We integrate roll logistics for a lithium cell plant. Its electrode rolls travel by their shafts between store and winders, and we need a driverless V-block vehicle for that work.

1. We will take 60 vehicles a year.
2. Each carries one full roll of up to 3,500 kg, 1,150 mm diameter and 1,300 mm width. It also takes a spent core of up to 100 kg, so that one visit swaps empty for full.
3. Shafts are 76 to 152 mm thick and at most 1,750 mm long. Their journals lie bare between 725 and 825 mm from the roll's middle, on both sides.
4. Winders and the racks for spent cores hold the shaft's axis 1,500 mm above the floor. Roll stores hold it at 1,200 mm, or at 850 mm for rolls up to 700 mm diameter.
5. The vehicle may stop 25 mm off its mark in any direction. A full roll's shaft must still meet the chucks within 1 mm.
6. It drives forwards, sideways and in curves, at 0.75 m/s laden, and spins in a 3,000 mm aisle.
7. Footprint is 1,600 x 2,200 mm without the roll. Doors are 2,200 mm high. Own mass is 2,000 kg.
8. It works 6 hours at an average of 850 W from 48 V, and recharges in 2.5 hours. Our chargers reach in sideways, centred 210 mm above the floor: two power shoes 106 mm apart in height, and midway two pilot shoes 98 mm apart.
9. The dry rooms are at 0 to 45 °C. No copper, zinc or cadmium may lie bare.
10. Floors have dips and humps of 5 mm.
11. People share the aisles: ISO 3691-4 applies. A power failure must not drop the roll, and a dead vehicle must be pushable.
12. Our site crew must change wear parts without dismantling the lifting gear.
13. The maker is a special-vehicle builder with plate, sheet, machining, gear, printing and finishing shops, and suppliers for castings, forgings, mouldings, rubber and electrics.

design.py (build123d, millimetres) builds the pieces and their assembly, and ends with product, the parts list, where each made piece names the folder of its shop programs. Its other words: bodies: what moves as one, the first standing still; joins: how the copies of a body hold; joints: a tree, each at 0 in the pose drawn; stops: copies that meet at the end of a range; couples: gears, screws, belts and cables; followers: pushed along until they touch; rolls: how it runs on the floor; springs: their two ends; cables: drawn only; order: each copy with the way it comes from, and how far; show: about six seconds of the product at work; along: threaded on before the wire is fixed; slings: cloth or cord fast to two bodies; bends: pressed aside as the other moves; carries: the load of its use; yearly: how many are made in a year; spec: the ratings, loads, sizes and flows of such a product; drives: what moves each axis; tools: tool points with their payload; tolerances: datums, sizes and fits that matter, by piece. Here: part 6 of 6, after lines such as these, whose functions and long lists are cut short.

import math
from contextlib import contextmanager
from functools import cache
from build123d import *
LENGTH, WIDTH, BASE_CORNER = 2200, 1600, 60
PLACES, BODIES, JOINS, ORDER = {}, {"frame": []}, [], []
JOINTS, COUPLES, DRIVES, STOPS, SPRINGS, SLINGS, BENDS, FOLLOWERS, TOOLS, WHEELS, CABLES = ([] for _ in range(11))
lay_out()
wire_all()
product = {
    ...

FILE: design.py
    # 48 V, 200 A, 35 mm2: battery, main fuse, isolator, main contactor, distribution block.
    # Ahead of the main contactor, 35 mm2 feeds the branch fuses: the converter (15 A), the charging contacts (80 A and the second contactor; 65 A in single cores of 25 mm2)
    # and the precharge (5 A fuse), which fills the drivers through 22 ohm for 2 s before the main contactor closes.
    # From the block, each on its own fuse: two single cores of 10 mm2 (50 A) to each traction driver, 2 x 2.5 mm2 (16 A) to each chassis servo driver,
    # and two single cores of 16 mm2 (63 A) to each column's fuses. From those: 6 mm2 (40 A) to the lift driver, 2 x 2.5 mm2 (16 A) to each servo driver. The drivers' peaks last 2 s.
    # 24 V, 20 A: from the converter, through the control terminals and with CANopen in one black cable, to controllers, drivers, boards and sensors.
    # Each motor has one orange hybrid cable from its driver, with phases, brake and encoder: traction and long lift from a power driver;
    # steering, side shift, cradle shift and short lift from a servo driver. The lift driver also releases the brake on the screw.
    # Safety controller, by the yellow cables: in come four stop buttons, both halves of the safety edge, two safety scanners, two height switches, the reset button and the drivers' safe encoder signals;
    # out go safe stop and torque off, and the coils of both contactors and the precharge. It picks the scanners' fields by speed and steering angle, and lets lifts, side shift and cradles move only while the fields are clear.
    # A stop is driven down at 0.6 m/s2 before torque is cut and the brakes close. With an arm over its height switch the vehicle creeps at 0.15 m/s, still under the scanners' fields.
    # Only for the last stretch of docking are the fields on its way muted, and it is then held to 0.07 m/s forwards, 0.05 m/s backwards and 0.03 m/s sideways, which the safety edge can stop.
    # Forwards the largest roll leads the edge by 305: there the fields cover the roll, and while docking one stays on, cut to the station's outline.
    # Vehicle controller: deck scanners, floor, depth and load cameras, inclinometer, screen, radio, optical link and the battery's management.
    # The sprung wheels let the rated roll pitch the vehicle by 6 mrad, which would carry the notches 4 to 10 forward. So in a hand-over the cradles are not braked:
    # they move back by the measured pitch times the shaft's height, the side shift likewise for lean, and the notches keep their place under the chucks within 0.3.
    # Chassis board: pilot contacts in; the LED strips of four corners (3 W each) and the buzzer out. Column boards: two shaft sensors in, and two limit switches, which slow the long lift before its buffers.
    # Cable ties, edge guards and the plugs on the cables' ends are not drawn
    "cables": CABLES,
    "rolls": {"along": [1, 0, 0], "wheels": WHEELS},
    "order": ORDER,
    "show": [
        {"move": {"roll": -500}, "seconds": 1},
        {"move": {"side shift": 36, "far cradle shift": -60, "near cradle shift": -60}, "seconds": 0.8},
        {"move": {"side shift": 39, "far short lift": 200, "near short lift": 200}, "seconds": 0.8},
        {"move": {"far long lift": 900, "near long lift": 900}, "seconds": 1.6},
        {"move": {"roll": 0, "side shift": 0, "far cradle shift": 0, "near cradle shift": 0}, "seconds": 1},
        {"move": {"far long lift": 0, "near long lift": 0, "far short lift": 0, "near short lift": 0}, "seconds": 1.4},
        {"move": {"far steering": 90, "near steering": 90}, "seconds": 0.6},
    ],
    "tolerances": {"together": [["Far cradle root", "Far slide"], ["Near cradle root", "Near slide"], ["Column foot", "Platform plate"]]},  # their dowel holes are reamed through both
    "carries": [{"on": ["Far cradle-1", "Near cradle-1"], "newtons": 34300}],
    "spec": {"size": [WIDTH, LENGTH, None], "grams": 2000000, "volts": 48, "watts": 850, "run_hours": 6, "celsius": [0, 45]},
}
